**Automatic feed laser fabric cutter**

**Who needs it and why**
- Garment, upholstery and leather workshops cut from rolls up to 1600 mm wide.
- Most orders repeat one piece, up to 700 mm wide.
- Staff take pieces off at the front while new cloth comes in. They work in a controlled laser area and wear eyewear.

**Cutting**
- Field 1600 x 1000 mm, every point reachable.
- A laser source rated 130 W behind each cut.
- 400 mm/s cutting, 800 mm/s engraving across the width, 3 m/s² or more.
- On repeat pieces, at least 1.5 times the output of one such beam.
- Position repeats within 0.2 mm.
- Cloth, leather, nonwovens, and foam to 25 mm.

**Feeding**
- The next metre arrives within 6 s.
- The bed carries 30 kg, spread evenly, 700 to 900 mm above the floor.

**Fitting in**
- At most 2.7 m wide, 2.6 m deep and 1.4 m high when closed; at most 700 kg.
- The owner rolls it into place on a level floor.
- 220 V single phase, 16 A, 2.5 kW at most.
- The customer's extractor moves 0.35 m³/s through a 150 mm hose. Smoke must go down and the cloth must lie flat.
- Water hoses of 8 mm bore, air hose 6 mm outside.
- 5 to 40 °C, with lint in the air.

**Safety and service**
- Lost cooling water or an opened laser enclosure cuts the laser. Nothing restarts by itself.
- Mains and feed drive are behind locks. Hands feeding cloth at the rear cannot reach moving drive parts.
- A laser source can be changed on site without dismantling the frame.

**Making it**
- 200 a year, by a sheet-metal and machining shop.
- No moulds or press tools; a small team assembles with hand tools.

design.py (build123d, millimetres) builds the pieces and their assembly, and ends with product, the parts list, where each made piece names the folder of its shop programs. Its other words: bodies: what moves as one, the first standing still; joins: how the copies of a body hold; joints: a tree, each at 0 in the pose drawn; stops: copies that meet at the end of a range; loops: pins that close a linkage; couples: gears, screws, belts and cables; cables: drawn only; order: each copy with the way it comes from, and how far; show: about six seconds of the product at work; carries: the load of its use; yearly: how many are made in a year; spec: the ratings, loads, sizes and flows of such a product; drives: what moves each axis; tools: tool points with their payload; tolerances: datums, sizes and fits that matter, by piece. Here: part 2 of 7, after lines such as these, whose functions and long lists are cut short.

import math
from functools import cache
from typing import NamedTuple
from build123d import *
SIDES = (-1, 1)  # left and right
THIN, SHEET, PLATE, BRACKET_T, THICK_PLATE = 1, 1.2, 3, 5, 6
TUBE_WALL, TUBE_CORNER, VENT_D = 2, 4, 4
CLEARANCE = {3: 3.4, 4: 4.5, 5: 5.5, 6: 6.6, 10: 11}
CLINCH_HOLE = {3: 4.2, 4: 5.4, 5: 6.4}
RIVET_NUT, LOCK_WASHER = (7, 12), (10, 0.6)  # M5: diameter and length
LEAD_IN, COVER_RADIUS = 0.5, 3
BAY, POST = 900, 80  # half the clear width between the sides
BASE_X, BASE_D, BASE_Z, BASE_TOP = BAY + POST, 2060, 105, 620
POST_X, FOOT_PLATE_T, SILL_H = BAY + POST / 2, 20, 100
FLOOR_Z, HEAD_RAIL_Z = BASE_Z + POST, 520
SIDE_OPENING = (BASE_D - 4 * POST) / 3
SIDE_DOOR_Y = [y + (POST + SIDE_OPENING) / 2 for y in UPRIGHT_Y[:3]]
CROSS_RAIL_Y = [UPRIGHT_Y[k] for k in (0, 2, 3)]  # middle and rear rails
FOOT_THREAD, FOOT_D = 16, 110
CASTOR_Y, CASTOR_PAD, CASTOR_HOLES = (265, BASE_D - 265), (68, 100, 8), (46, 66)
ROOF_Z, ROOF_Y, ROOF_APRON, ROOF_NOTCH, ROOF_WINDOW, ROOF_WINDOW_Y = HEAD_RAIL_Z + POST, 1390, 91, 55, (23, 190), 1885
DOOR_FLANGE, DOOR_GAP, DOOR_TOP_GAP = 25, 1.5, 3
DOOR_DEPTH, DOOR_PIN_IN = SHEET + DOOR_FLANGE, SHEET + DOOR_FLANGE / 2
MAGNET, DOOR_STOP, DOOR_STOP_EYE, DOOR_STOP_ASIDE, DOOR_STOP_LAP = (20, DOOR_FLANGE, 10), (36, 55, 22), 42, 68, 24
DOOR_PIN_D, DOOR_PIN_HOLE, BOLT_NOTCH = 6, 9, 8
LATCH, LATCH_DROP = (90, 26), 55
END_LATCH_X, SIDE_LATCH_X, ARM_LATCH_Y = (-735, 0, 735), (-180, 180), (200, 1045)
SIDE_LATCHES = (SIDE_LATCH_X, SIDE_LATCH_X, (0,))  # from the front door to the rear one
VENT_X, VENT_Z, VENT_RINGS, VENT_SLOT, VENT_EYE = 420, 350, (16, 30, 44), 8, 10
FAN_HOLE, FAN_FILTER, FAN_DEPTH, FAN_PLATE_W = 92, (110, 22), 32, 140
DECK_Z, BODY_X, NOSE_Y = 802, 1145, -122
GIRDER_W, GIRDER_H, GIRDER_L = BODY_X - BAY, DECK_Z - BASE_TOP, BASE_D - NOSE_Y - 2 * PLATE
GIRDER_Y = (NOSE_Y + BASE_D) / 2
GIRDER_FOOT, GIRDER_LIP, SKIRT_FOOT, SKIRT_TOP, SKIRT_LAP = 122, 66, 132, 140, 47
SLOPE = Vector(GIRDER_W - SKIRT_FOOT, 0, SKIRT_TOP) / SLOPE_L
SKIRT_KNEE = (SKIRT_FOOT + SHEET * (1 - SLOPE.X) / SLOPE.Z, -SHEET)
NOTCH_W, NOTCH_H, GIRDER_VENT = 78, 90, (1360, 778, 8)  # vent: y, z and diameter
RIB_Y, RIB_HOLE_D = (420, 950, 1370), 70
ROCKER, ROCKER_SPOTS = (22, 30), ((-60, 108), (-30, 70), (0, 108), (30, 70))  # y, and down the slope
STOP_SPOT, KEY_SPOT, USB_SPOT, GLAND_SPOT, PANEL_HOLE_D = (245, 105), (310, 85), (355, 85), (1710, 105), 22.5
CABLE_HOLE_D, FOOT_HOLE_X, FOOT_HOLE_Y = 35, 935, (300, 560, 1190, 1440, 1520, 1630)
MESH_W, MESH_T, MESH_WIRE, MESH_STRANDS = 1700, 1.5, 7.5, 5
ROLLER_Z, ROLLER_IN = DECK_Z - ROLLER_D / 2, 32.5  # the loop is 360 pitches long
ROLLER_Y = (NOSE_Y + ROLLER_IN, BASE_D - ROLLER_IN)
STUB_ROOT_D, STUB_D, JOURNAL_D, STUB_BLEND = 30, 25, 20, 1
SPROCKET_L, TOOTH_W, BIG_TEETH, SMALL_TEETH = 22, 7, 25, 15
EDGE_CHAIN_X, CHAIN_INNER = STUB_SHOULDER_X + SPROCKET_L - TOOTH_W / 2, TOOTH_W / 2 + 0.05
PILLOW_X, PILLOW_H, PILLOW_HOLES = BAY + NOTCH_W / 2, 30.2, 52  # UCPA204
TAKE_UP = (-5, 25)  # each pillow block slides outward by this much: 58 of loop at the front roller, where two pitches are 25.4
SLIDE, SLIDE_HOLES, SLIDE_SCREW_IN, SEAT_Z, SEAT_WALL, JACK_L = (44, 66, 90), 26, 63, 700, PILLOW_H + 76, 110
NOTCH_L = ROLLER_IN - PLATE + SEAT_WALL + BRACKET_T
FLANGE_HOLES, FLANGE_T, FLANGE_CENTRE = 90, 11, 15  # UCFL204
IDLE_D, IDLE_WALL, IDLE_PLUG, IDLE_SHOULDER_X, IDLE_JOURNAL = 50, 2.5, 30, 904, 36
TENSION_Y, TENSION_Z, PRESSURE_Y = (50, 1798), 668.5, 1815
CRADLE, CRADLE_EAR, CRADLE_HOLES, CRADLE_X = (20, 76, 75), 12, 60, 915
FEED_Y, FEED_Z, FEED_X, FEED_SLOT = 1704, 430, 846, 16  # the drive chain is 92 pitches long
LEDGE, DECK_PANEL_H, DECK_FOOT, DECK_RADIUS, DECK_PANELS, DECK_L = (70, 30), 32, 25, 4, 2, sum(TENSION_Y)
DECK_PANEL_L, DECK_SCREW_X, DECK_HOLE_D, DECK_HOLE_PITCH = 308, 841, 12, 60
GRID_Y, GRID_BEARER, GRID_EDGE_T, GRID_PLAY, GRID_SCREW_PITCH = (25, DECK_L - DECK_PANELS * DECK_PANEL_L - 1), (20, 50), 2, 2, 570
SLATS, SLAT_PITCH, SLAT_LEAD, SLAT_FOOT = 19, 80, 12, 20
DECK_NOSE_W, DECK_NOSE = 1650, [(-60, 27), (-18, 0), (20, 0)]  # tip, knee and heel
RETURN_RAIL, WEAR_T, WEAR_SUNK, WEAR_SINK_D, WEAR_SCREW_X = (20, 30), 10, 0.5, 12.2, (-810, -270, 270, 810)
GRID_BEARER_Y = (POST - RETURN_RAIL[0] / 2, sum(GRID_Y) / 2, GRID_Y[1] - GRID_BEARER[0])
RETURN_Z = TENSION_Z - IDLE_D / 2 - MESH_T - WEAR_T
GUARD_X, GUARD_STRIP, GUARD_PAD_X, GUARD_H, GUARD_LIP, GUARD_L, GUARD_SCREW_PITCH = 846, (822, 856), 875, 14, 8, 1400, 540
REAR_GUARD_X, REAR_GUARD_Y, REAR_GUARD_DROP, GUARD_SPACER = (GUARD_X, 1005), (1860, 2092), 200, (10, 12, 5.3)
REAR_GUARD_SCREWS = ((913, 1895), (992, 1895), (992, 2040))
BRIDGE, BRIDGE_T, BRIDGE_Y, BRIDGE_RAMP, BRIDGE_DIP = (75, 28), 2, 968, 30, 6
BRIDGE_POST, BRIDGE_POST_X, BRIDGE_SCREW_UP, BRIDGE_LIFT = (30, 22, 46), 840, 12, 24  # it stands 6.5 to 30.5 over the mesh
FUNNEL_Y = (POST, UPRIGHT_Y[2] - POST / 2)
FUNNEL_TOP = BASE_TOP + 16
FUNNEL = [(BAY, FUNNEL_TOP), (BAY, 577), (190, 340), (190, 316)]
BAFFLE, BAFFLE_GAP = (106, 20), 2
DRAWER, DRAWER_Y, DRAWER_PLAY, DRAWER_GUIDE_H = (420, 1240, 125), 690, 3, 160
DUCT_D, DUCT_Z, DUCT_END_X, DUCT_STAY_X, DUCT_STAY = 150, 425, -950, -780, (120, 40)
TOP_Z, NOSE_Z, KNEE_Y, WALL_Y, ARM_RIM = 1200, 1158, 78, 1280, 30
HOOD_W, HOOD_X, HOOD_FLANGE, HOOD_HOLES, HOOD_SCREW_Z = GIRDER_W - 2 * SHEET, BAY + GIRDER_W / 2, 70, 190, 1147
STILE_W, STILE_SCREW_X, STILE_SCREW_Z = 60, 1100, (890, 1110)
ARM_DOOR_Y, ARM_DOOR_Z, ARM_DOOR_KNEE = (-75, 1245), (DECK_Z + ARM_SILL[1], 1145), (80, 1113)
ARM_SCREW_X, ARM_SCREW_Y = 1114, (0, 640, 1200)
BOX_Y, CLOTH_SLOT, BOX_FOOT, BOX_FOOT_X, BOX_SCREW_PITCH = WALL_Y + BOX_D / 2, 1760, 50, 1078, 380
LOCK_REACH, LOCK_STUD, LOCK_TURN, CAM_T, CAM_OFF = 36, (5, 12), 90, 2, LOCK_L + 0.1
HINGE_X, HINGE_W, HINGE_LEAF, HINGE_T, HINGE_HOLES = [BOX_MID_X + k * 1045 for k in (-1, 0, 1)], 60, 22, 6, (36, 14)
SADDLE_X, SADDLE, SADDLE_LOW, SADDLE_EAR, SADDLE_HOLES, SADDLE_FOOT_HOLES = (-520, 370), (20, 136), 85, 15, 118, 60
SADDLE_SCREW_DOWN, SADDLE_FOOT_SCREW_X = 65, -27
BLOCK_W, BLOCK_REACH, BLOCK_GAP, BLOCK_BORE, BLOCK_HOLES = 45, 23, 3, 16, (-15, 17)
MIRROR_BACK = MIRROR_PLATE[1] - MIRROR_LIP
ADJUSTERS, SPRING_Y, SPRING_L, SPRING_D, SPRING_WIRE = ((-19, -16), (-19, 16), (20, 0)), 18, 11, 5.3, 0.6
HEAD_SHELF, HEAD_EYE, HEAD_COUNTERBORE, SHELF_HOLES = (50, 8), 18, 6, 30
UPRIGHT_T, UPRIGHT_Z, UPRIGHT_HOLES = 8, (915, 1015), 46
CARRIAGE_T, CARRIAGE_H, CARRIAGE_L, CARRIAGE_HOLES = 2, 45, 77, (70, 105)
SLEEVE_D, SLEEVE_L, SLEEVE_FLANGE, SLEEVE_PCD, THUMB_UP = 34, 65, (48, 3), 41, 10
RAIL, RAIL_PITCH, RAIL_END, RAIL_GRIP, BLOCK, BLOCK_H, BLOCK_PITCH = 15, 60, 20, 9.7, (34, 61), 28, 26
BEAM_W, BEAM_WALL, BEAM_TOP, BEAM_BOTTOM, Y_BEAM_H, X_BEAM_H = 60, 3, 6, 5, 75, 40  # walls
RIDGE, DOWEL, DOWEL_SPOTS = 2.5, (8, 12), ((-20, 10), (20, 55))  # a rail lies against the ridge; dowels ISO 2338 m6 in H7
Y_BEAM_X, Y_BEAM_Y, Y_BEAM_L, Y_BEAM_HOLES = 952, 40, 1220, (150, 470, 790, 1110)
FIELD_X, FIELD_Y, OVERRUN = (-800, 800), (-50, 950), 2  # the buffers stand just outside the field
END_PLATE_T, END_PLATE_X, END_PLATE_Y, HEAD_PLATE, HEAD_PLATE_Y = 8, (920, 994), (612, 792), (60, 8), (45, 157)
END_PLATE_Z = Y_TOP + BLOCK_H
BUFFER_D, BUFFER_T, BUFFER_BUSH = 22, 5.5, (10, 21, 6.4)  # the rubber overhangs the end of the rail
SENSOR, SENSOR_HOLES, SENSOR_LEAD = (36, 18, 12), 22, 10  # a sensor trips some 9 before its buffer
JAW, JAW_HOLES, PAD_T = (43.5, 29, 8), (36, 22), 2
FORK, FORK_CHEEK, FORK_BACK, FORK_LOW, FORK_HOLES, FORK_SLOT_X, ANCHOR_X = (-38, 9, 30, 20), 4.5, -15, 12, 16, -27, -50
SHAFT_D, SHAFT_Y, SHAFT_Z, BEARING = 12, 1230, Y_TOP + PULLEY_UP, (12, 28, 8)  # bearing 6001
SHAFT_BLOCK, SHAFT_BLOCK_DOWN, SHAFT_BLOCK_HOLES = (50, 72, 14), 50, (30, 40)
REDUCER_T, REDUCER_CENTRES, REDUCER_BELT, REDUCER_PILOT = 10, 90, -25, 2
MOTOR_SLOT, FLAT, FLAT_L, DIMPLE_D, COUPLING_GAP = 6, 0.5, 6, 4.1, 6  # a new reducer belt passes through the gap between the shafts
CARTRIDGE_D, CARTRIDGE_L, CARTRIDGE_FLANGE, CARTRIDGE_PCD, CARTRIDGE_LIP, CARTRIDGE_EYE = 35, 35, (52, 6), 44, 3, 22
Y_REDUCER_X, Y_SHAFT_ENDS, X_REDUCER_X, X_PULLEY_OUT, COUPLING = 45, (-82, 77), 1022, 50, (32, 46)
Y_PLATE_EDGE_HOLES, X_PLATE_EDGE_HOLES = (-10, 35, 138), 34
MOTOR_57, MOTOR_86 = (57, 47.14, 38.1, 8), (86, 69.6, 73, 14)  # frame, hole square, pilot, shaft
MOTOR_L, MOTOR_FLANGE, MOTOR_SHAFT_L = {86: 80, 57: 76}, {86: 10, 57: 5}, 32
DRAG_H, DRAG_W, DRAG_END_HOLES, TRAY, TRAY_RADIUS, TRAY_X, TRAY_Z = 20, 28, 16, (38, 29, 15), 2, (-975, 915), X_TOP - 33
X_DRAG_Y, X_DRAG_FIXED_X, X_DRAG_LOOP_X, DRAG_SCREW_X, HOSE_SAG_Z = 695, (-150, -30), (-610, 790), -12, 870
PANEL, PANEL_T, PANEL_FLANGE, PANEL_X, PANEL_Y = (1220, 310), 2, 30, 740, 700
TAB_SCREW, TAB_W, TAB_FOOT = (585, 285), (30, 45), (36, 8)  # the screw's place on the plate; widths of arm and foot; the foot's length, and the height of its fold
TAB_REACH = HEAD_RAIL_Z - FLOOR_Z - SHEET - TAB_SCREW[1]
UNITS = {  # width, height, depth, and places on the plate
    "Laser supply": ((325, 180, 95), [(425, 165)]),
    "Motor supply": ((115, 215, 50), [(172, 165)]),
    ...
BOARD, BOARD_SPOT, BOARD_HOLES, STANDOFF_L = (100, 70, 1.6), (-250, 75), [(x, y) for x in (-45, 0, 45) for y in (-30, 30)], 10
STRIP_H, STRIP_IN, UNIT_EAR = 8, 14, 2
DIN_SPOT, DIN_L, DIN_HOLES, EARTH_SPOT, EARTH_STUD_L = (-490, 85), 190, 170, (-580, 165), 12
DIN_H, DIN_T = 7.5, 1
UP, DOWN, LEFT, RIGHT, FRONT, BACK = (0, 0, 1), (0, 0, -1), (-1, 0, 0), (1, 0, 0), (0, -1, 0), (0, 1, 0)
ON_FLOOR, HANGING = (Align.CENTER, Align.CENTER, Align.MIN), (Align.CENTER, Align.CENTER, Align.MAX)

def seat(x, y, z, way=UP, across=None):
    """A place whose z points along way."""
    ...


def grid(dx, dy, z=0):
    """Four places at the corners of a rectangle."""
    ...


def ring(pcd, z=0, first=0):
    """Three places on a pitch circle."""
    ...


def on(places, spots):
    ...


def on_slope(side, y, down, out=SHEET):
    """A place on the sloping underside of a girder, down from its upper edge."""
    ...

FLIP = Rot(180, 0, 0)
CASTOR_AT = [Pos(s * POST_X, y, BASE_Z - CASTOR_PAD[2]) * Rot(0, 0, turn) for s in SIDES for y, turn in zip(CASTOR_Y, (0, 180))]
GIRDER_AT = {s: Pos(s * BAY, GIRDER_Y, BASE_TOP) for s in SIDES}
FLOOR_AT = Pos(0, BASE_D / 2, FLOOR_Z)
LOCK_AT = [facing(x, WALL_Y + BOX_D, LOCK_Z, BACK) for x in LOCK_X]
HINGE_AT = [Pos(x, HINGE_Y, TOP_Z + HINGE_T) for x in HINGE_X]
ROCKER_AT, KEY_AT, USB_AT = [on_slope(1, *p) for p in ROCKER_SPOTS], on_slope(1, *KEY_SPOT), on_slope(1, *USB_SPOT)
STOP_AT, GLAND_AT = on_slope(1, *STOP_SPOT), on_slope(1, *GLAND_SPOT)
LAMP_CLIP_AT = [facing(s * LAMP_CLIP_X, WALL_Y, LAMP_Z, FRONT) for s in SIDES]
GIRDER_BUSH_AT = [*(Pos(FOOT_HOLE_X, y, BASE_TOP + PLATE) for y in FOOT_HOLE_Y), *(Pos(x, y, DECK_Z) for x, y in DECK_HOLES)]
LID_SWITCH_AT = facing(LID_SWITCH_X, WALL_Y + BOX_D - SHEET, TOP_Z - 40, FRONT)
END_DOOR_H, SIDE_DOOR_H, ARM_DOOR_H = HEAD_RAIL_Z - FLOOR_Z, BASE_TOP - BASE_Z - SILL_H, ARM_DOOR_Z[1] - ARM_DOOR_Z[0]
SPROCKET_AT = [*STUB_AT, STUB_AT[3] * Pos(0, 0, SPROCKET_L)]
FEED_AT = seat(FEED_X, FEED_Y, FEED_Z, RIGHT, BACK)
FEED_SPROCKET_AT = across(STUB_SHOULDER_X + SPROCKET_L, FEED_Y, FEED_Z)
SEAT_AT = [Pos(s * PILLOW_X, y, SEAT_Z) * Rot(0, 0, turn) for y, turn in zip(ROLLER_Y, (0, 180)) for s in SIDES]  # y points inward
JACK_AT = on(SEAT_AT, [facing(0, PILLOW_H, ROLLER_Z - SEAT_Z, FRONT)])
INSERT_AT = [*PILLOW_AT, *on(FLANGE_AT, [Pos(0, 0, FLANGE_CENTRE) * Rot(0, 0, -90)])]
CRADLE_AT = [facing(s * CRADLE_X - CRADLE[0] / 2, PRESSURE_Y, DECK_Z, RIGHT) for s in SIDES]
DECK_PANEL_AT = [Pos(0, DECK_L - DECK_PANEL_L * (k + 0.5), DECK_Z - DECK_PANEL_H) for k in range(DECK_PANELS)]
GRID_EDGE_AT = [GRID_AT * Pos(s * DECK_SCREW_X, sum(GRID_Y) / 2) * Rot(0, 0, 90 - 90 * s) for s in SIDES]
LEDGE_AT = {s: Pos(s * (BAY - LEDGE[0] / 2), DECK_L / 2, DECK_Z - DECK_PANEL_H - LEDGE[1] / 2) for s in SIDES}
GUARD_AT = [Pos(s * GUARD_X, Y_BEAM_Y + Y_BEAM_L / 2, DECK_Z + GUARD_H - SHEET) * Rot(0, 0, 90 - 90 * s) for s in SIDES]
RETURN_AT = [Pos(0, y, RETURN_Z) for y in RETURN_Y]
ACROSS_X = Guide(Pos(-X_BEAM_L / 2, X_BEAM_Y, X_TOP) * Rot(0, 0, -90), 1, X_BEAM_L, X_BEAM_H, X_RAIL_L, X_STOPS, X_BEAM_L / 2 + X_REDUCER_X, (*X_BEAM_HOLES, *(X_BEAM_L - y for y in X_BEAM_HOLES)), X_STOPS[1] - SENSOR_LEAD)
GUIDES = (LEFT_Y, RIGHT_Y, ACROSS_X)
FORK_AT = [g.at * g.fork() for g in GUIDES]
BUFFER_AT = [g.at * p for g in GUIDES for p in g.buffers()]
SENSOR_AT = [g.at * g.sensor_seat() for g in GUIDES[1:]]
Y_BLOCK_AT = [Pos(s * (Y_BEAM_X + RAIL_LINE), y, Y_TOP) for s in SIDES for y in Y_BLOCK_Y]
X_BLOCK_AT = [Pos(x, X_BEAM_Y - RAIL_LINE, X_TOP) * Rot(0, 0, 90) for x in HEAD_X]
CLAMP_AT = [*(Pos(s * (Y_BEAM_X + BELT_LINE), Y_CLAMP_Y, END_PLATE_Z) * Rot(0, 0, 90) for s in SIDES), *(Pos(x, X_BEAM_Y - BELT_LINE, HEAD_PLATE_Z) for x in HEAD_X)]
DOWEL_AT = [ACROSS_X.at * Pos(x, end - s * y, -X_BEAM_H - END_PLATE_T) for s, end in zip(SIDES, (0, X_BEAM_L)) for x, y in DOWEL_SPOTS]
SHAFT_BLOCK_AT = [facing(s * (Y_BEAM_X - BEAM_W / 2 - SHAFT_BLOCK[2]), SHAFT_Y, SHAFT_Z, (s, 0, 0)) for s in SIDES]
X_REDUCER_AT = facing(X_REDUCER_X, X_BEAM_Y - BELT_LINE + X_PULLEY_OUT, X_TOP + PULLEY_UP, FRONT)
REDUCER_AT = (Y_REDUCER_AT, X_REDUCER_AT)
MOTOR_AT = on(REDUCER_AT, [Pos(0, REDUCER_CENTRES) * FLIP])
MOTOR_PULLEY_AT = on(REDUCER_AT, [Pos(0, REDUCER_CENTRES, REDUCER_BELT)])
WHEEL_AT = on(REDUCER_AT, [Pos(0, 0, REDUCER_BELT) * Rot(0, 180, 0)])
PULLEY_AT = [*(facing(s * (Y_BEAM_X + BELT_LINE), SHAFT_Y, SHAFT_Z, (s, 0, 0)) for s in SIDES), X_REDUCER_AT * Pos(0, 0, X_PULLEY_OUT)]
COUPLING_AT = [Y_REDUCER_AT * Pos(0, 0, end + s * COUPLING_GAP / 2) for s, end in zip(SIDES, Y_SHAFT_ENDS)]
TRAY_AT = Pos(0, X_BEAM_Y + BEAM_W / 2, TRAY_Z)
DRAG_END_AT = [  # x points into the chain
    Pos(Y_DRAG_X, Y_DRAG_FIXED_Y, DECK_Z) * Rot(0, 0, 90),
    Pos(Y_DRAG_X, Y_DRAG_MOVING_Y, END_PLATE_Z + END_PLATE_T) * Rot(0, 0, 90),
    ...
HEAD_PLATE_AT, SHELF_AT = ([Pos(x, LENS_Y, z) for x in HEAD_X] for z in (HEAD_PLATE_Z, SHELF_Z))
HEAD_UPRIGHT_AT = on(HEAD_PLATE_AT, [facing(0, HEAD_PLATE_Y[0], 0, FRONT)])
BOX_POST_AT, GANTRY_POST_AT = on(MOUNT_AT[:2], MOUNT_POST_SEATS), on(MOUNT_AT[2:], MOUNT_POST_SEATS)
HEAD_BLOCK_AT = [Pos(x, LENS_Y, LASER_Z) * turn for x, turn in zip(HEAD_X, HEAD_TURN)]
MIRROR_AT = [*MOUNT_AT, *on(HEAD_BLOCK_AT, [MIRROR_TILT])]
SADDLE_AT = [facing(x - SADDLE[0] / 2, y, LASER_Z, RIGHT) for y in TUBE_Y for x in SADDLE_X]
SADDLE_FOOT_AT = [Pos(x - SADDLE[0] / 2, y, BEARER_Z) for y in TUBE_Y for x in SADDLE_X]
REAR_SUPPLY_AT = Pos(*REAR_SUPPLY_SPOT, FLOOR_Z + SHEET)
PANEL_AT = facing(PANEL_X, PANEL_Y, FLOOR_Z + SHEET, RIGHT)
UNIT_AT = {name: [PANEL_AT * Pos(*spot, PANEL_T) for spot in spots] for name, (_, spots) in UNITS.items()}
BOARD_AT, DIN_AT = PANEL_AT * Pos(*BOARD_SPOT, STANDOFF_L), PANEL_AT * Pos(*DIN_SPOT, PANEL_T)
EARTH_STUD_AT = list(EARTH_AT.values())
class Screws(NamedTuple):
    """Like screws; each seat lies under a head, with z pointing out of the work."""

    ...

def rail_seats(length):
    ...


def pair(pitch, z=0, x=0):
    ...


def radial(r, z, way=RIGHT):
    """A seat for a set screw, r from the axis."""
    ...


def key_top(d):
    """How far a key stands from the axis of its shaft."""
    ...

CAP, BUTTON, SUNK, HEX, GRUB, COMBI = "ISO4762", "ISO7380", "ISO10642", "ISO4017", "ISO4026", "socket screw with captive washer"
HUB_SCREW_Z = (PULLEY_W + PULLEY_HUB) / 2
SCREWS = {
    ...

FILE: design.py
    "Cradle screw": Screws(CAP, 5, 20, on(CRADLE_AT, [seat(s * CRADLE_HOLES / 2, CRADLE_EAR, CRADLE[0] / 2, BACK) for s in SIDES])),
    "Feed screw": Screws(CAP, 6, 16, on([FEED_AT], grid(MOTOR_86[1], MOTOR_86[1], THICK_PLATE))),
    "Sprocket screw": Screws(GRUB, 6, 8, [*on(SPROCKET_AT, [radial(key_top(STUB_D) + 8, 8)]), FEED_SPROCKET_AT * radial(key_top(JOURNAL_D) + 8, 8)]),
    "Insert screw": Screws(GRUB, 6, 6, on(INSERT_AT, [radial(JOURNAL_D / 2 + 6, 14, BACK)])),  # one of each insert's two
    "Box screw": Screws(CAP, 5, 12, [seat(s * BOX_FOOT_X, BOX_Y + k * BOX_SCREW_PITCH / 2, DECK_Z - PLATE, DOWN) for s in SIDES for k in SIDES]),
    "Arm screw": Screws(CAP, 5, 12, [seat(s * ARM_SCREW_X, y, DECK_Z - PLATE, DOWN) for s in SIDES for y in ARM_SCREW_Y]),
    "Hood screw": Screws(BUTTON, 5, 8, [seat(s * HOOD_X + k * HOOD_HOLES / 2, WALL_Y - SHEET, HOOD_SCREW_Z, FRONT) for s in SIDES for k in SIDES]),
    "Stile screw": Screws(BUTTON, 5, 8, [seat(s * STILE_SCREW_X, WALL_Y - SHEET, z, FRONT) for s in SIDES for z in STILE_SCREW_Z]),
    "Hinge screw": Screws(SUNK, 4, 12, [at * Pos(k * HINGE_HOLES[0] / 2, s * HINGE_HOLES[1]) for s in SIDES for at in HINGE_AT for k in SIDES]),
    "Clip screw": Screws(BUTTON, 4, 8, on(LAMP_CLIP_AT, [Pos(0, 0, 1)])),
    "Switch screw": Screws(BUTTON, 4, 10, on([LID_SWITCH_AT], [Pos(s * 10, 0, -SHEET) * FLIP for s in SIDES])),
    "Lock screw": Screws(COMBI, 4, 8, on(LOCK_AT, [Pos(0, 0, -CAM_OFF - CAM_T) * FLIP])),
    "Y beam screw": Screws(COMBI, 5, 16, [g.at * p for g in GUIDES[:2] for p in g.feet()]),
    "X beam screw": Screws(CAP, 5, 12, on([ACROSS_X.at], ACROSS_X.feet())),
    "Rail screw": Screws(CAP, 4, 16, [g.at * g.rail() * p for g in GUIDES for p in rail_seats(g.rail_l)]),
    "Buffer screw": Screws(CAP, 6, 30, on(BUFFER_AT, [Pos(0, 0, BUFFER_BUSH[1])])),
    "Y block screw": Screws(CAP, 4, 12, on(Y_BLOCK_AT, grid(BLOCK_PITCH, BLOCK_PITCH, BLOCK_H + END_PLATE_T))),
    "X block screw": Screws(CAP, 4, 12, on(X_BLOCK_AT, grid(BLOCK_PITCH, BLOCK_PITCH, BLOCK_H + HEAD_PLATE[1]))),
    "Y jaw screw": Screws(CAP, 3, 20, on(CLAMP_AT[:2], grid(*JAW_HOLES, END_PLATE_T))),
    "X jaw screw": Screws(CAP, 3, 20, on(CLAMP_AT[2:], grid(*JAW_HOLES, HEAD_PLATE[1]))),
    "Anchor screw": Screws(CAP, 4, 20, on(FORK_AT, pair(FORK_HOLES, FORK_LOW, ANCHOR_X))),
    "Fork screw": Screws(CAP, 4, 20, on(FORK_AT, pair(FORK_HOLES, FORK_LOW, FORK_SLOT_X))),
    "Tension screw": Screws(CAP, 4, 25, on(FORK_AT, [seat(ANCHOR_X - FORK_LOW / 2, 0, FORK_LOW / 2, LEFT)])),
    "Sensor screw": Screws(BUTTON, 3, 16, on(SENSOR_AT, [Pos(s * SENSOR_HOLES / 2, -4, SENSOR[2]) for s in SIDES])),  # the right carriage's upright passes over their low heads
    "Shaft block screw": Screws(CAP, 5, 25, on(SHAFT_BLOCK_AT, [Pos(s * SHAFT_BLOCK_HOLES[0] / 2, -SHAFT_BLOCK_HOLES[1]) * FLIP for s in SIDES])),
    "Cartridge screw": Screws(CAP, 4, 14, on(REDUCER_AT, ring(CARTRIDGE_PCD, CARTRIDGE_FLANGE[1], -90))),
    "Y motor screw": Screws(CAP, 5, 30, on(MOTOR_AT[:1], [p * FLIP for p in grid(MOTOR_86[1], MOTOR_86[1], -MOTOR_FLANGE[86])])),
    "X motor screw": Screws(CAP, 4, 25, on(MOTOR_AT[1:], [p * FLIP for p in grid(MOTOR_57[1], MOTOR_57[1], -MOTOR_FLANGE[57])])),
    "Y reducer screw": Screws(CAP, 5, 16, [seat(Y_REDUCER_X - REDUCER_T / 2, WALL_Y + SHEET + PLATE, SHAFT_Z + z, BACK) for z in Y_PLATE_EDGE_HOLES]),
    "X reducer screw": Screws(CAP, 5, 20, [seat(X_REDUCER_X + s * X_PLATE_EDGE_HOLES / 2, X_REDUCER_AT.position.Y + REDUCER_T / 2, END_PLATE_Z, DOWN) for s in SIDES]),
    "Pulley screw": Screws(GRUB, 4, 5, [*on([*PULLEY_AT, *WHEEL_AT], [radial(SHAFT_D / 2 - FLAT + 5, HUB_SCREW_Z, BACK)]), *(at * radial(m[3] / 2 - FLAT + 5, HUB_SCREW_Z, BACK) for at, m in zip(MOTOR_PULLEY_AT, (MOTOR_86, MOTOR_57)))]),
    "Coupling screw": Screws(GRUB, 5, 8, on(COUPLING_AT, [radial(SHAFT_D / 2 + 8, s * 15, BACK) for s in SIDES])),
    "Tray screw": Screws(BUTTON, 5, 12, on([TRAY_AT], [seat(k * 440, SHEET, TRAY[1] - 7, BACK) for k in range(-2, 3)])),
    "Chain end screw": Screws(BUTTON, 3, 8, on([DRAG_END_AT[0], *DRAG_END_AT[1::2]], pair(DRAG_END_HOLES, PLATE, DRAG_SCREW_X))),
    "Tray end screw": Screws(BUTTON, 3, 8, on(DRAG_END_AT[2::2], pair(DRAG_END_HOLES, PLATE, DRAG_SCREW_X))),
    "Carriage screw": Screws(BUTTON, 3, 8, on(HEAD_PLATE_AT, [seat(s * (HEAD_PLATE[0] / 2 + CARRIAGE_T), y, HEAD_PLATE[1] / 2, (s, 0, 0)) for s in SIDES for y in CARRIAGE_HOLES])),
    "Upright screw": Screws(CAP, 4, 16, on(HEAD_UPRIGHT_AT, [Pos(s * UPRIGHT_HOLES / 2, HEAD_PLATE[1] / 2, UPRIGHT_T) for s in SIDES])),
    "Shelf screw": Screws(CAP, 4, 16, on(SHELF_AT, [seat(s * SHELF_HOLES / 2, HEAD_PLATE_Y[0], HEAD_SHELF[1] / 2, BACK) for s in SIDES])),
    "Mirror block screw": Screws(CAP, 3, 10, on(HEAD_BLOCK_AT, [p * FLIP for p in pair(2 * BLOCK_HOLES[1], -BLOCK_REACH - PLATE, BLOCK_HOLES[0])])),
    "Spring screw": Screws(CAP, 3, 30, on(MIRROR_AT, pair(2 * SPRING_Y, MIRROR_BACK + SPRING_L))),
    "Bracket screw": Screws(CAP, 4, 10, on([*BOX_POST_AT, *GANTRY_POST_AT], [Pos(0, 0, PLATE)])),
    "Sleeve screw": Screws(CAP, 3, 8, on(SHELF_AT, [p * FLIP for p in ring(SLEEVE_PCD, -SLEEVE_FLANGE[1], 90)])),
    "Saddle foot screw": Screws(CAP, 5, 10, on(SADDLE_FOOT_AT, pair(SADDLE_FOOT_HOLES, PLATE, SADDLE_FOOT_SCREW_X))),
    "Saddle screw": Screws(CAP, 5, 16, on(SADDLE_AT, [Pos(s * SADDLE_FOOT_HOLES / 2, -SADDLE_SCREW_DOWN, -PLATE) * FLIP for s in SIDES])),
    "Saddle cap screw": Screws(CAP, 5, 30, on(SADDLE_AT, [seat(s * SADDLE_HOLES / 2, SADDLE_EAR, SADDLE[0] / 2, BACK) for s in SIDES])),
    "Tab screw": Screws(CAP, 5, 10, on([PANEL_AT], [Pos(s * TAB_SCREW[0], y, PANEL_T) for y in (TAB_SCREW[1], TAB_REACH) for s in SIDES])),
    "Unit screw": Screws(BUTTON, 4, 8, [p for name, (size, _) in UNITS.items() for p in on(UNIT_AT[name], pair(size[1] + 14, UNIT_EAR))]),
    "Supply screw": Screws(BUTTON, 4, 8, on([REAR_SUPPLY_AT], pair(UNITS["Laser supply"][0][1] + 14, UNIT_EAR))),
    "DIN screw": Screws(BUTTON, 4, 8, on([DIN_AT], [Pos(s * DIN_HOLES / 2, 0, DIN_T) for s in SIDES])),
    "Board screw": Screws(BUTTON, 3, 6, [BOARD_AT * Pos(*hole, BOARD[2]) for hole in BOARD_HOLES]),
}

# Nuts in thin walls: for each screw, the metal between its head and its nut
NUT_GRIPS = {
    "Small clinch nut": {"Hinge screw": HINGE_T + SHEET, "Clip screw": 1 + SHEET, "Unit screw": UNIT_EAR + PANEL_T, "DIN screw": DIN_T + PANEL_T, "Supply screw": UNIT_EAR + SHEET},
    "Large clinch nut": {"Hood screw": 2 * SHEET, "Stile screw": 2 * SHEET, "Tab screw": PANEL_T + PLATE, "Bridge screw": 2 * BRIDGE_T},
    "Tray clinch nut": {"Tray end screw": PLATE + SHEET},
    "Rivet nut": {
        "Arm screw": PLATE, "Box screw": PLATE, "Shaft block screw": SHAFT_BLOCK[2], "Deck screw": SHEET, "Grid screw": GRID_EDGE_T, "Tray screw": SHEET,
        "Y beam screw": BEAM_BOTTOM, "Cradle screw": CRADLE_EAR, "Rear guard screw": PLATE + GUARD_SPACER[1], "Strip screw": WEAR_T - WEAR_SUNK,
    },
}
NUT_AT = {nut: [place for name, grip in grips.items() for place in SCREWS[name].under(grip)] for nut, grips in NUT_GRIPS.items()}
MOTOR_WASHER_AT = {d: SCREWS[name].under(MOTOR_FLANGE[motor[0]] + REDUCER_T) for d, name, motor in ((5, "Y motor screw", MOTOR_86), (4, "X motor screw", MOTOR_57))}


# Features that many pieces share


def drill(seats, d, depth, place=Location()):
    """Holes down from the seats, into the piece that stands at place."""
    with Locations(*[place.inverse() * s for s in seats]):
        Cylinder(d / 2, depth, align=HANGING, mode=Mode.SUBTRACT)


def clear(name, place):
    screws = SCREWS[name]
    drill(screws.seats, CLEARANCE[screws.d], screws.length, place)


def tap(name, place):
    screws = SCREWS[name]
    drill(screws.seats, screws.d, screws.length + 3, place)


def nut_holes(place, wall):
    """Holes for the clinch nuts and rivet nuts that sit in this piece."""
    for d, nut in ((3, "Tray clinch nut"), (4, "Small clinch nut"), (5, "Large clinch nut")):
        drill(NUT_AT[nut], CLINCH_HOLE[d], wall, place)
    drill(on(NUT_AT["Rivet nut"], [FLIP]), RIVET_NUT[0], 2 * wall, place)


def stud_holes(place, wall):
    drill(on(EARTH_STUD_AT, [FLIP]), 5, wall, place)


def dowel_holes(place):
    drill(on(DOWEL_AT, [FLIP]), DOWEL[0], END_PLATE_T + BEAM_BOTTOM, place)


def set_screw_tips(place):
    """Where the pulleys' set screws bear, on the shaft that stands at place."""
    return [place.inverse() * p * Pos(0, 0, -SCREWS["Pulley screw"].length) for p in SCREWS["Pulley screw"].seats]


def round_edge(part, radius, z):
    """The round edge of this radius at this height."""
    return part.edges().filter_by(GeomType.CIRCLE).filter_by(lambda e: abs(e.radius - radius) < 1e-3 and abs(e.arc_center.Z - z) < 1e-3)


def lead_in(part, radius, z):
    chamfer(round_edge(part, radius, z), LEAD_IN)


def inset(points, by, closed=True):
    """The same corners, moved to the left of the way round."""
    line = [Vector(*p) for p in points]
    lefts = [Vector(a.Y - b.Y, b.X - a.X).normalized() for a, b in zip(line, line[1:] + line[:closed])]
    before, after = ([lefts[-1], *lefts[:-1]], lefts) if closed else ([lefts[0], *lefts], [*lefts, lefts[-1]])
    return [p + (a + b) * (by / (1 + a.dot(b))) for p, a, b in zip(line, before, after)]


def rounded(points, radii):
    """An outline with a radius at each corner; 0 leaves it sharp."""
    with BuildSketch(Plane.XY) as outline:
        Polygon(*points)
        for point, radius in zip(points, radii):
            if radius:
                fillet(outline.vertices().sort_by_distance(Vector(point))[0], radius)
    return outline.sketch


def folded(points, t, side=1, r=None):
    """Section of a folded sheet: one face runs through the points, the metal lies to their left, inner radii are r or t. side -1 mirrors it."""
    line, r = [Vector(side * x, y) for x, y in points][::side], r or t
    near = [r + t if (b - a).cross(c - b).Z > 0 else r for a, b, c in zip(line, line[1:], line[2:])]
    return rounded([*line, *inset(line, t, closed=False)[::-1]], [0, *near, 0, 0, *(2 * r + t - radius for radius in near[::-1]), 0])


def fold_pan(outline, depth, t, r):
    """A flat face with a flange folded up along each edge, of one depth or each of its own (0: none); the corners stay open by a relief."""
    corners, depths = inset(outline, r + t), depth if isinstance(depth, tuple) else len(outline) * (depth,)
    extrude(rounded(corners, []), t)
    for a, b, high in zip(corners, corners[1:] + corners[:1], depths):
        way = (b - a).normalized()
        edge = Plane(a + way * t, x_dir=(way.Y, -way.X, 0), z_dir=-way)
        if high:
            extrude(edge * folded([(-t, 0), (r + t, 0), (r + t, high)], t, r=r), (b - a).length - 2 * t, dir=way)


def oblong(w, h, bottom=None):
    y = -h / 2 if bottom is None else bottom
    return [(-w / 2, y), (w / 2, y), (w / 2, y + h), (-w / 2, y + h)]


def hollow_section(w, h, wall=TUBE_WALL):
    with BuildSketch(Plane.XY) as section:
        RectangleRounded(w, h, TUBE_CORNER)
        RectangleRounded(w - 2 * wall, h - 2 * wall, TUBE_CORNER - wall, mode=Mode.SUBTRACT)
    return section.sketch


def turned(profile):
    """Revolves a profile of (diameter, z) corners about z."""
    revolve(Plane.XZ * rounded([(d / 2, z) for d, z in profile], []), Axis.Z)


# Base cabinet


def upright(length):
    with BuildPart() as part:
        extrude(hollow_section(POST, POST), length)
        drill([seat(0, 0, length / 2, LEFT) * Pos(0, 0, POST / 2)], VENT_D, 2 * TUBE_WALL)
    return part.part


def make_post():
    return upright(BASE_TOP - BASE_Z - FOOT_PLATE_T)


def make_mullion():
    return upright(SIDE_DOOR_H)


def make_foot_plate():
    with BuildPart() as part:
        with BuildSketch():
            RectangleRounded(POST, POST, TUBE_CORNER)
            Circle(FOOT_THREAD / 2, mode=Mode.SUBTRACT)
        extrude(amount=FOOT_PLATE_T)
    return part.part


def make_cross_rail():
    """Sill or, turned over, head rail of the end doors."""
    with BuildPart() as part:
        extrude(Plane.YZ * hollow_section(POST, POST), BAY, both=True)
        drill([Pos(x, DOOR_PIN_IN - POST / 2, POST / 2) for x in END_LATCH_X], DOOR_PIN_HOLE, 2 * TUBE_WALL)
    return part.part


def make_side_sill():
    with BuildPart() as part:
        extrude(Plane.XZ * hollow_section(POST, SILL_H), BASE_D / 2 - POST, both=True)
        drill([Pos(POST / 2 - DOOR_PIN_IN, y + x - BASE_D / 2, SILL_H / 2) for y in SIDE_DOOR_Y for x in SIDE_LATCH_X], DOOR_PIN_HOLE, 2 * TUBE_WALL)
    return part.part


def make_castor_pad():
    with BuildPart() as part:
        with BuildSketch():
            RectangleRounded(*CASTOR_PAD[:2], 5)
        extrude(amount=CASTOR_PAD[2])
        tap("Castor screw", CASTOR_AT[0])
    return part.part


def make_floor():
    with BuildPart() as part:
        with BuildSketch():
            Rectangle(2 * BAY, BASE_D - 2 * POST)
            Rectangle(2 * BAY - 2 * TUBE_CORNER, BASE_D - 2 * POST + 40)
        extrude(amount=SHEET)
        stud_holes(FLOOR_AT, SHEET)
        nut_holes(FLOOR_AT, SHEET)
    return part.part


def make_cabinet_roof():
    """Covers the cabinet behind the funnel; its apron rises to within 10 of the mesh and keeps hands from the feed chain."""
    side = FUNNEL_TOP - ROOF_Z
    with BuildPart() as part:
        fold_pan(oblong(2 * BAY, ROLLER_Y[1] - ROOF_Y, 0), (0, side, ROOF_APRON, side), THIN, THIN)
        with Locations((EDGE_CHAIN_X + SPROCKET_L, ROOF_WINDOW_Y - ROOF_Y)):
            Box(*ROOF_WINDOW, 2 * THIN, mode=Mode.SUBTRACT)
        # notches for the chains, behind the rear guards
        with Locations(*[(s * BAY, ROLLER_Y[1] - ROOF_Y, ROOF_APRON) for s in SIDES]):
            Box(2 * (BAY - GUARD_X), 4 * THIN, 2 * ROOF_NOTCH, mode=Mode.SUBTRACT)
    return part.part


def make_fan_plate():
    """Holds the filter fan behind the front door's right vent; the air leaves by the other vents."""
    with BuildPart() as part:
        with BuildSketch():
            Polygon(*oblong(FAN_PLATE_W, END_DOOR_H, FLOOR_Z - VENT_Z))
            Rectangle(FAN_HOLE, FAN_HOLE, mode=Mode.SUBTRACT)
        extrude(amount=-SHEET)
    return part.part


def make_feed_plate():
    """Hangs between the middle and rear head rails; the slots tension the drive chain."""
    front, rear = CROSS_RAIL_Y[1] + POST / 2 - FEED_Y, CROSS_RAIL_Y[2] - POST / 2 - FEED_Y
    low, high = HEAD_RAIL_Z + 10 - FEED_Z, HEAD_RAIL_Z + POST - 10 - FEED_Z
    with BuildPart() as part:
        with BuildSketch():
            add(rounded([(-75, -60), (75, -60), (140, low), (rear, low), (rear, high), (front, high), (front, low), (-140, low)], [15, 15, 15, 0, 0, 0, 0, 15]))
            SlotCenterToCenter(FEED_SLOT, 52, mode=Mode.SUBTRACT)
            with Locations(*grid(MOTOR_86[1], MOTOR_86[1])):
                SlotCenterToCenter(FEED_SLOT, CLEARANCE[6], mode=Mode.SUBTRACT)
        extrude(amount=THICK_PLATE)
    return part.part


def make_funnel_slope():
    """Its upper flange is welded to a girder's web, so it roofs the bay below."""
    with BuildPart() as part:
        extrude(Plane.XZ * folded(FUNNEL[::-1], THIN), (FUNNEL_Y[1] - FUNNEL_Y[0]) / 2 - SHEET, both=True)
    return part.part


def funnel_end(drawer):
    """Front or rear wall of the funnel, standing on the floor sheet."""
    floor, leg = FLOOR_Z + SHEET, DRAWER[0] / 2 + 40
    half = [(leg, floor), (leg, FUNNEL[2][1]), (BAY, FUNNEL[1][1] - 10), (BAY, RETURN_Z if drawer else ROOF_Z)]
    with BuildPart() as part:
        with BuildSketch():
            Polygon(*half, *[(-x, z) for x, z in half[::-1]])
            if drawer:
                Polygon(*oblong(DRAWER[0] + 2 * DRAWER_PLAY, DRAWER[2] + DRAWER_PLAY, floor), mode=Mode.SUBTRACT)
            else:
                with Locations((0, DUCT_Z)):
                    Circle(DUCT_D / 2 - 3, mode=Mode.SUBTRACT)
        extrude(amount=SHEET)
    return part.part


def make_funnel_front():
    return funnel_end(drawer=True)


def make_funnel_rear():
    return funnel_end(drawer=False)

def make_drawer_guide():
    """Leads the drawer under the funnel's outlet, and walls the suction off from the cabinet."""
    with BuildPart() as part:
        with BuildSketch():
            Polygon(*oblong(FUNNEL_Y[1] - FUNNEL_Y[0] - 2 * SHEET, DRAWER_GUIDE_H, 0))
        extrude(amount=THIN)
    return part.part


def make_baffle():
    """Closes an end of the suction box inside the mesh's loop, from the deck down to a tension roller."""
    drop, flange = BAFFLE
    with BuildPart() as part:
        extrude(Plane.YZ * folded([(0, -drop), (0, 0), (-flange, 0)], THIN), BAY, both=True)
        with Locations(*[(s * BAY, 0) for s in SIDES]):
            Box(2 * LEDGE[0], 4 * flange, 2 * LEDGE[1], mode=Mode.SUBTRACT)
    return part.part


def duct(length):
    """Exhaust tube from the middle of its mitre; it takes a 150 hose."""
    with BuildPart() as part:
        with BuildSketch(Plane.XY.offset(-DUCT_D)):
            Circle(DUCT_D / 2)
            Circle(DUCT_D / 2 - SHEET, mode=Mode.SUBTRACT)
        extrude(amount=length + DUCT_D)
        split(bisect_by=Plane((0, 0, 0), z_dir=(-1, 0, 1)))
    return part.part


def make_short_duct():
    return duct(SIDE_DOOR_Y[2] - FUNNEL_Y[1])


def make_long_duct():
    return duct(-DUCT_END_X)


def make_duct_stay():
    (w, foot), height = DUCT_STAY, DUCT_Z - FLOOR_Z - SHEET
    with BuildPart() as part:
        extrude(Plane.YZ * folded([(-height, foot), (-height, 0), (-20, 0)], PLATE), w / 2, both=True)
        drill([Pos(0, 0, PLATE)], DUCT_D, PLATE)
    return part.part


def make_scrap_drawer():
    with BuildPart() as part:
        fold_pan(oblong(*DRAWER[:2]), DRAWER[2], THIN, THIN)
        with BuildSketch(Plane.XZ.offset(DRAWER[1] / 2)):
            with Locations((0, DRAWER[2] - 35)):
                SlotOverall(120, 28)
        extrude(amount=-THIN, mode=Mode.SUBTRACT)
    return part.part


# Doors: each stands on pins in its sill, shuts against stops and is locked by flush latches; unlocked, a magnet keeps it upright


def fold_door(outline, height, latches, pins=None):
    fold_pan(outline, DOOR_DEPTH, SHEET, COVER_RADIUS)
    with Locations(*[(x, height - LATCH_DROP) for x in latches]):
        Box(*LATCH, 2 * SHEET, mode=Mode.SUBTRACT)
    with Locations(*[(x, height - DOOR_TOP_GAP, DOOR_PIN_IN - 6) for x in latches]):
        Box(BOLT_NOTCH, 4 * SHEET, DOOR_DEPTH, align=ON_FLOOR, mode=Mode.SUBTRACT)
    drill([seat(x, SHEET, DOOR_PIN_IN, BACK) for x in pins or latches], DOOR_PIN_D, SHEET)


def make_end_door():
    with BuildPart() as part:
        fold_door(oblong(2 * (BAY - DOOR_GAP), END_DOOR_H - DOOR_TOP_GAP, 0), END_DOOR_H, END_LATCH_X)
        with BuildSketch():
            with Locations(*[(s * VENT_X, VENT_Z - FLOOR_Z) for s in SIDES]):
                for r in VENT_RINGS[::-1]:
                    Circle(r + VENT_SLOT / 2)
                    Circle(r - VENT_SLOT / 2, mode=Mode.SUBTRACT)
                for turn in (45, -45):
                    Rectangle(3 * VENT_RINGS[-1], 4, rotation=turn, mode=Mode.SUBTRACT)
                Circle(VENT_EYE / 2)
        extrude(amount=SHEET, mode=Mode.SUBTRACT)
    return part.part


def side_door(latches):
    with BuildPart() as part:
        fold_door(oblong(SIDE_OPENING - 2 * DOOR_GAP, SIDE_DOOR_H - DOOR_TOP_GAP, 0), SIDE_DOOR_H, latches, SIDE_LATCH_X)
    return part.part


def make_side_door():
    return side_door(SIDE_LATCHES[0])


def make_rear_side_door():
    return side_door(SIDE_LATCHES[2])


def make_duct_door():
    with BuildPart() as part:
        add(make_rear_side_door())
        drill([Pos(0, DUCT_Z - BASE_Z - SILL_H, SHEET)], DUCT_D + 14, SHEET)
    return part.part


def arm_opening(gap=0.0, top_gap=0.0):
    """The upper door's opening as (y, height over its sill); its front corner follows the nose."""
    front, rear, top = ARM_DOOR_Y[0] + gap, ARM_DOOR_Y[1] - gap, ARM_DOOR_H - top_gap
    return [(front, 0), (rear, 0), (rear, top), (ARM_DOOR_KNEE[0], top), (front, ARM_DOOR_KNEE[1] - ARM_DOOR_Z[0] - top_gap)]


def arm_door(side):
    with BuildPart() as part:
        fold_door([(-side * y, z) for y, z in arm_opening(DOOR_GAP, DOOR_TOP_GAP)][::-side], ARM_DOOR_H, [-side * y for y in ARM_LATCH_Y])
    return part.part


def make_left_arm_door():
    return arm_door(-1)


def make_right_arm_door():
    return arm_door(1)


def make_door_stop():
    """An angle under the head of a door's opening, or on the back of an arm's lintel."""
    w, high, foot = DOOR_STOP
    with BuildPart() as part:
        extrude(Plane.YZ * folded([(-high, 0), (0, 0), (0, foot)], PLATE), w / 2, both=True)
        drill([Pos(0, -DOOR_STOP_EYE, PLATE)], 6, PLATE)
    return part.part


# Side girders


def on_skirt(down, out=0.0):
    """A corner of a girder's section, on its slope."""
    return GIRDER_W - SLOPE.X * down + SLOPE.Z * out, SKIRT_TOP - SLOPE.Z * down - SLOPE.X * out


def girder(side):
    place = GIRDER_AT[side]
    with BuildPart() as part:
        section = folded([on_skirt(GIRDER_LIP), on_skirt(0), (GIRDER_W, GIRDER_H), (0, GIRDER_H), (0, 0), (GIRDER_FOOT, 0)], PLATE, side)
        extrude(Plane.XZ * section, GIRDER_L / 2, both=True)
        # notches for the bearing seats
        with Locations(*[(0, y - GIRDER_Y, GIRDER_H) for y in ROLLER_Y]):
            Box(2 * NOTCH_W, 2 * (SEAT_WALL + BRACKET_T), 2 * (DECK_Z - SEAT_Z + BRACKET_T), mode=Mode.SUBTRACT)
        # the lip is cut back at the switches, and under the arm's screws
        for y, width in ((150, 470) if side > 0 else (ARM_SCREW_Y[0], 30), *((y, 30) for y in ARM_SCREW_Y[1:])):
            with Locations(place.inverse() * on_slope(side, y, GIRDER_LIP, 0)):
                Box(width, 2 * (GIRDER_LIP - 20), 4 * PLATE, mode=Mode.SUBTRACT)
        with BuildSketch(Plane.YZ):
            with Locations(*[(y - GIRDER_Y, TENSION_Z - BASE_TOP) for y in TENSION_Y]):
                Circle(IDLE_D / 2 + 2)
                with Locations(*[(s * FLANGE_HOLES / 2, 0) for s in SIDES]):
                    Circle(CLEARANCE[10] / 2)
        extrude(amount=side * PLATE, mode=Mode.SUBTRACT)
        drill([Pos(side * (BASE_X - DOOR_PIN_IN), y + x, BASE_TOP + PLATE) for y, xs in zip(SIDE_DOOR_Y, SIDE_LATCHES) for x in xs], DOOR_PIN_HOLE, PLATE, place)
        drill([seat(side * BODY_X, *GIRDER_VENT[:2], (side, 0, 0))], GIRDER_VENT[2], PLATE, place)
        if side > 0:
            drill(GIRDER_BUSH_AT, CABLE_HOLE_D, PLATE, place)
        for name in ("Box screw", "Arm screw"):
            clear(name, place)
        for name in ("Skirt screw", "Chain end screw"):
            tap(name, place)
        nut_holes(place, PLATE)
    return part.part


def make_left_girder():
    return girder(-1)


def make_right_girder():
    return girder(1)


def skirt(side):
    place = GIRDER_AT[side]
    with BuildPart() as part:
        extrude(Plane.XZ * folded([(SKIRT_FOOT - SKIRT_LAP, -SHEET), SKIRT_KNEE, on_skirt(PLATE, SHEET)], SHEET, side), GIRDER_L / 2 - 0.5, both=True)
        clear("Skirt screw", place)
        if side > 0:
            with Locations(*[place.inverse() * p for p in ROCKER_AT]):
                Box(ROCKER[1], ROCKER[0], 4 * SHEET, mode=Mode.SUBTRACT)
            drill([STOP_AT, KEY_AT, USB_AT], PANEL_HOLE_D, SHEET, place)
            drill([GLAND_AT], 20.5, SHEET, place)  # M20 gland
            stud_holes(place, SHEET)
    return part.part


def make_left_skirt():
    return skirt(-1)


def make_right_skirt():
    return skirt(1)


def make_cheek():
    """Closes the end of a girder, round the notch of the pillow block."""
    low = GIRDER_H - NOTCH_H
    with BuildPart() as part:
        with BuildSketch():
            Polygon((0, 0), (SKIRT_FOOT + 2, 0), (GIRDER_W, SKIRT_TOP - 2), (GIRDER_W, GIRDER_H), (NOTCH_W, GIRDER_H), (NOTCH_W, low), (0, low))
        extrude(amount=PLATE / 2, both=True)
    return part.part


def make_rib():
    """Props a girder's deck; the cables pass through it."""
    top, out, cut = GIRDER_H - PLATE, GIRDER_W - PLATE, 8
    with BuildPart() as part:
        with BuildSketch():
            Polygon((PLATE + cut, PLATE), (GIRDER_FOOT - cut, PLATE), (out - 22, SKIRT_TOP), (out - 22, top), (PLATE + cut, top), (PLATE, top - cut), (PLATE, PLATE + cut))
            with Locations((POST, GIRDER_H / 2)):
                Circle(RIB_HOLE_D / 2, mode=Mode.SUBTRACT)
        extrude(amount=PLATE / 2, both=True)
    return part.part


def make_bearing_seat():
    """Floor and back wall of a notch; the slide is clamped to the floor, and its jack nut bears on the wall."""
    back = SEAT_WALL + BRACKET_T
    with BuildPart() as part:
        extrude(Plane.YZ * folded([(PLATE - ROLLER_IN, -BRACKET_T), (back, -BRACKET_T), (back, DECK_Z - SEAT_Z)], BRACKET_T), NOTCH_W / 2, both=True)
        drill([seat(0, back, ROLLER_Z - SEAT_Z, BACK)], CLEARANCE[10], BRACKET_T)
        tap("Slide screw", SEAT_AT[0])
    return part.part


def make_notch_liner():
    """Side wall of a notch."""
    with BuildPart() as part:
        with BuildSketch():
            Rectangle(NOTCH_L, DECK_Z - PLATE - SEAT_Z + BRACKET_T, align=(Align.CENTER, Align.MAX))
        extrude(amount=PLATE)
    return part.part


def make_bearing_slide():
    """Carries a pillow block; it is jacked outward to tension the mesh and to set its tracking."""
    w, foot, high = SLIDE
    with BuildPart() as part:
        extrude(Plane.YZ * folded([(PILLOW_H, high), (PILLOW_H, 0), (PILLOW_H + foot, 0)], BRACKET_T), w / 2, both=True)
        clear("Pillow screw", SEAT_AT[0])
        drill(JACK_AT[:1], 10, BRACKET_T, SEAT_AT[0])
        with BuildSketch():
            with Locations(*[(s * SLIDE_HOLES / 2, SLIDE_SCREW_IN + sum(TAKE_UP) / 2) for s in SIDES]):
                SlotCenterToCenter(TAKE_UP[1] - TAKE_UP[0], CLEARANCE[6], rotation=90)
        extrude(amount=BRACKET_T, mode=Mode.SUBTRACT)
    return part.part


def ledge(side):
    with BuildPart() as part:
        extrude(Plane.XZ * hollow_section(*LEDGE), DECK_L / 2, both=True)
        nut_holes(LEDGE_AT[side], TUBE_WALL)
    return part.part


def make_left_ledge():
    return ledge(-1)


def make_right_ledge():
    return ledge(1)


# Conveyor


def make_deck_panel():
    """Perforated lid of the suction box behind the field, closed at its ends; it is phosphated, since the mesh would wear paint off."""
    edge, end, high = DECK_PANEL_L / 2 - 0.5, MESH_W / 2 - SHEET, DECK_PANEL_H - SHEET
    top = edge - DECK_FOOT
    with BuildPart() as part:
        extrude(Plane.YZ * folded([(-edge, 0), (-top, 0), (-top, high), (top, high), (top, 0), (edge, 0)], SHEET, r=DECK_RADIUS), end - SHEET, both=True)
        for s in SIDES:
            extrude(Plane.XZ * folded([(end - 2 * SHEET, high), (end, high), (end, 0)], SHEET, s), top - DECK_RADIUS - SHEET, both=True)
        with BuildSketch(Plane.XY.offset(DECK_PANEL_H)):
            with GridLocations(DECK_HOLE_PITCH, DECK_HOLE_PITCH, MESH_W // DECK_HOLE_PITCH, int(2 * top // DECK_HOLE_PITCH)):
                Circle(DECK_HOLE_D / 2)
        extrude(amount=-SHEET, mode=Mode.SUBTRACT)
        clear("Deck screw", DECK_PANEL_AT[0])
    return part.part


def make_deck_nose():
    """Keeps the light off the front roller's rubber; its slope throws it away from the cut."""
    with BuildPart() as part:
        extrude(Plane.YZ * folded(DECK_NOSE, SHEET), DECK_NOSE_W / 2, both=True)
    return part.part


def make_deck_slat():
    """Under the field the mesh slides on the slats' edges: light, smoke and scraps pass between them into the funnel. A foot is spot welded to each bearer."""
    (tip, knee, heel), low = inset(DECK_NOSE, SHEET, closed=False), 3 * THIN
    outline = [(tip.X, tip.Y), (knee.X, knee.Y), (heel.X, heel.Y), (GRID_Y[0], low), (GRID_Y[1], low), (GRID_Y[1], DECK_PANEL_H), (tip.X, DECK_PANEL_H)]
    with BuildPart() as part:
        extrude(rounded(outline, [0, 0, 0, 0, 0, SLAT_LEAD, 2]), THIN / 2, both=True)
        for y in GRID_BEARER_Y:
            extrude(Plane.YZ.offset(y) * folded([(0, SLAT_FOOT), (0, -THIN / 2), (low, -THIN / 2)], THIN), GRID_BEARER[0] / 2, both=True)
    return part.part


def make_grid_bearer():
    with BuildPart() as part:
        extrude(Plane.YZ * Pos(0, -GRID_BEARER[1] / 2) * hollow_section(*GRID_BEARER), BAY - LEDGE[0] - GRID_PLAY, both=True)
    return part.part


def make_grid_edge():
    """Hangs the slat grid on a ledge, and closes the suction box at the field's side."""
    inner = FIELD_X[1] + OVERRUN - DECK_SCREW_X
    with BuildPart() as part:
        extrude(Plane.XZ * folded([(inner, DECK_PANEL_H - 1), (inner, 0), (MESH_W / 2 - DECK_SCREW_X, 0)], GRID_EDGE_T), (GRID_Y[1] - GRID_Y[0]) / 2, both=True)
        clear("Grid screw", GRID_EDGE_AT[1])
    return part.part


def make_return_rail():
    with BuildPart() as part:
        extrude(Plane.YZ * Pos(0, -RETURN_RAIL[1] / 2) * hollow_section(*RETURN_RAIL), BAY - THIN, both=True)
        nut_holes(RETURN_AT[0], TUBE_WALL)
    return part.part


def make_wear_strip():
    """The mesh's lower run slides on it; the first and the last also seal the suction box."""
    with BuildPart() as part:
        Box(MESH_W, RETURN_RAIL[0], WEAR_T, align=ON_FLOOR)
        with Locations(*[(x, 0, WEAR_T) for x in WEAR_SCREW_X]):
            CounterSinkHole(CLEARANCE[5] / 2, WEAR_SINK_D / 2, WEAR_T, 90)
    return part.part


def rear_guard(side):
    """Covers a rear sprocket, its chains and its bearing, where the cloth is fed in by hand; in its slots it follows the roller's take-up."""
    (front, rear), (inner, outer) = REAR_GUARD_Y, REAR_GUARD_X
    with BuildPart() as part:
        extrude(Plane.YZ.offset(side * inner) * folded([(front, 0), (rear, 0), (rear, -REAR_GUARD_DROP)], PLATE), outer - inner, dir=(side, 0, 0))
        with BuildSketch():
            with Locations(*[(side * x, y - TAKE_UP[1] / 2) for x, y in REAR_GUARD_SCREWS]):
                SlotCenterToCenter(TAKE_UP[1], CLEARANCE[5], rotation=90)
        extrude(amount=PLATE, mode=Mode.SUBTRACT)
    return part.part


def make_left_rear_guard():
    return rear_guard(-1)


def make_right_rear_guard():
    return rear_guard(1)


def make_chain_guard():
    """Edges the mesh along a Y beam's toe; its wide ends cover the chain beyond the beam."""
    inner, outer = (x - GUARD_X for x in GUARD_STRIP)
    with BuildPart() as part:
        extrude(Plane.XZ * folded([(inner + SHEET, -GUARD_LIP), (inner + SHEET, 0), (GUARD_PAD_X - GUARD_X, 0)], SHEET), GUARD_L / 2, both=True)
        with BuildSketch():
            with Locations((outer, 0)):
                RectangleRounded(BEAM_W, Y_BEAM_L - 20, 5, align=(Align.MIN, Align.CENTER))
        extrude(amount=SHEET, mode=Mode.SUBTRACT)
        clear("Guard screw", GUARD_AT[1])
    return part.part


def make_cloth_bridge():
    """Keeps the cloth down behind the field; its rear edge is a ramp, and its ears lie on the guards or are raised on their posts for foam."""
    (w, h), low = BRIDGE, -BRIDGE_DIP
    heel = w - h / math.tan(math.radians(BRIDGE_RAMP))
    with BuildPart() as part:
        extrude(Plane.YZ * folded([(0, low + h), (0, low), (heel, low), (w, low + h)], BRIDGE_T), GUARD_STRIP[0] - BRIDGE_T, both=True)
        Box(2 * BRIDGE_POST_X + BRIDGE_POST[0], BRIDGE_T, low + h, align=(Align.CENTER, Align.MIN, Align.MIN))
        drill([seat(s * BRIDGE_POST_X, 0, BRIDGE_SCREW_UP, FRONT) for s in SIDES], CLINCH_HOLE[5], BRIDGE_T)
    return part.part


def make_bridge_post():
    w, foot, high = BRIDGE_POST
    with BuildPart() as part:
        extrude(Plane.YZ * folded([(-foot, 0), (0, 0), (0, high)], BRIDGE_T), w / 2, both=True)
        with BuildSketch(Plane.XZ):
            with Locations((0, BRIDGE_SCREW_UP + BRIDGE_LIFT / 2)):
                SlotCenterToCenter(BRIDGE_LIFT, CLEARANCE[5], rotation=90)
        extrude(amount=BRIDGE_T, mode=Mode.SUBTRACT)
    return part.part


def pipe(d, wall, length):
    with BuildPart() as part:
        with BuildSketch():
            Circle(d / 2)
            Circle(d / 2 - wall, mode=Mode.SUBTRACT)
        extrude(amount=length / 2, both=True)
    return part.part
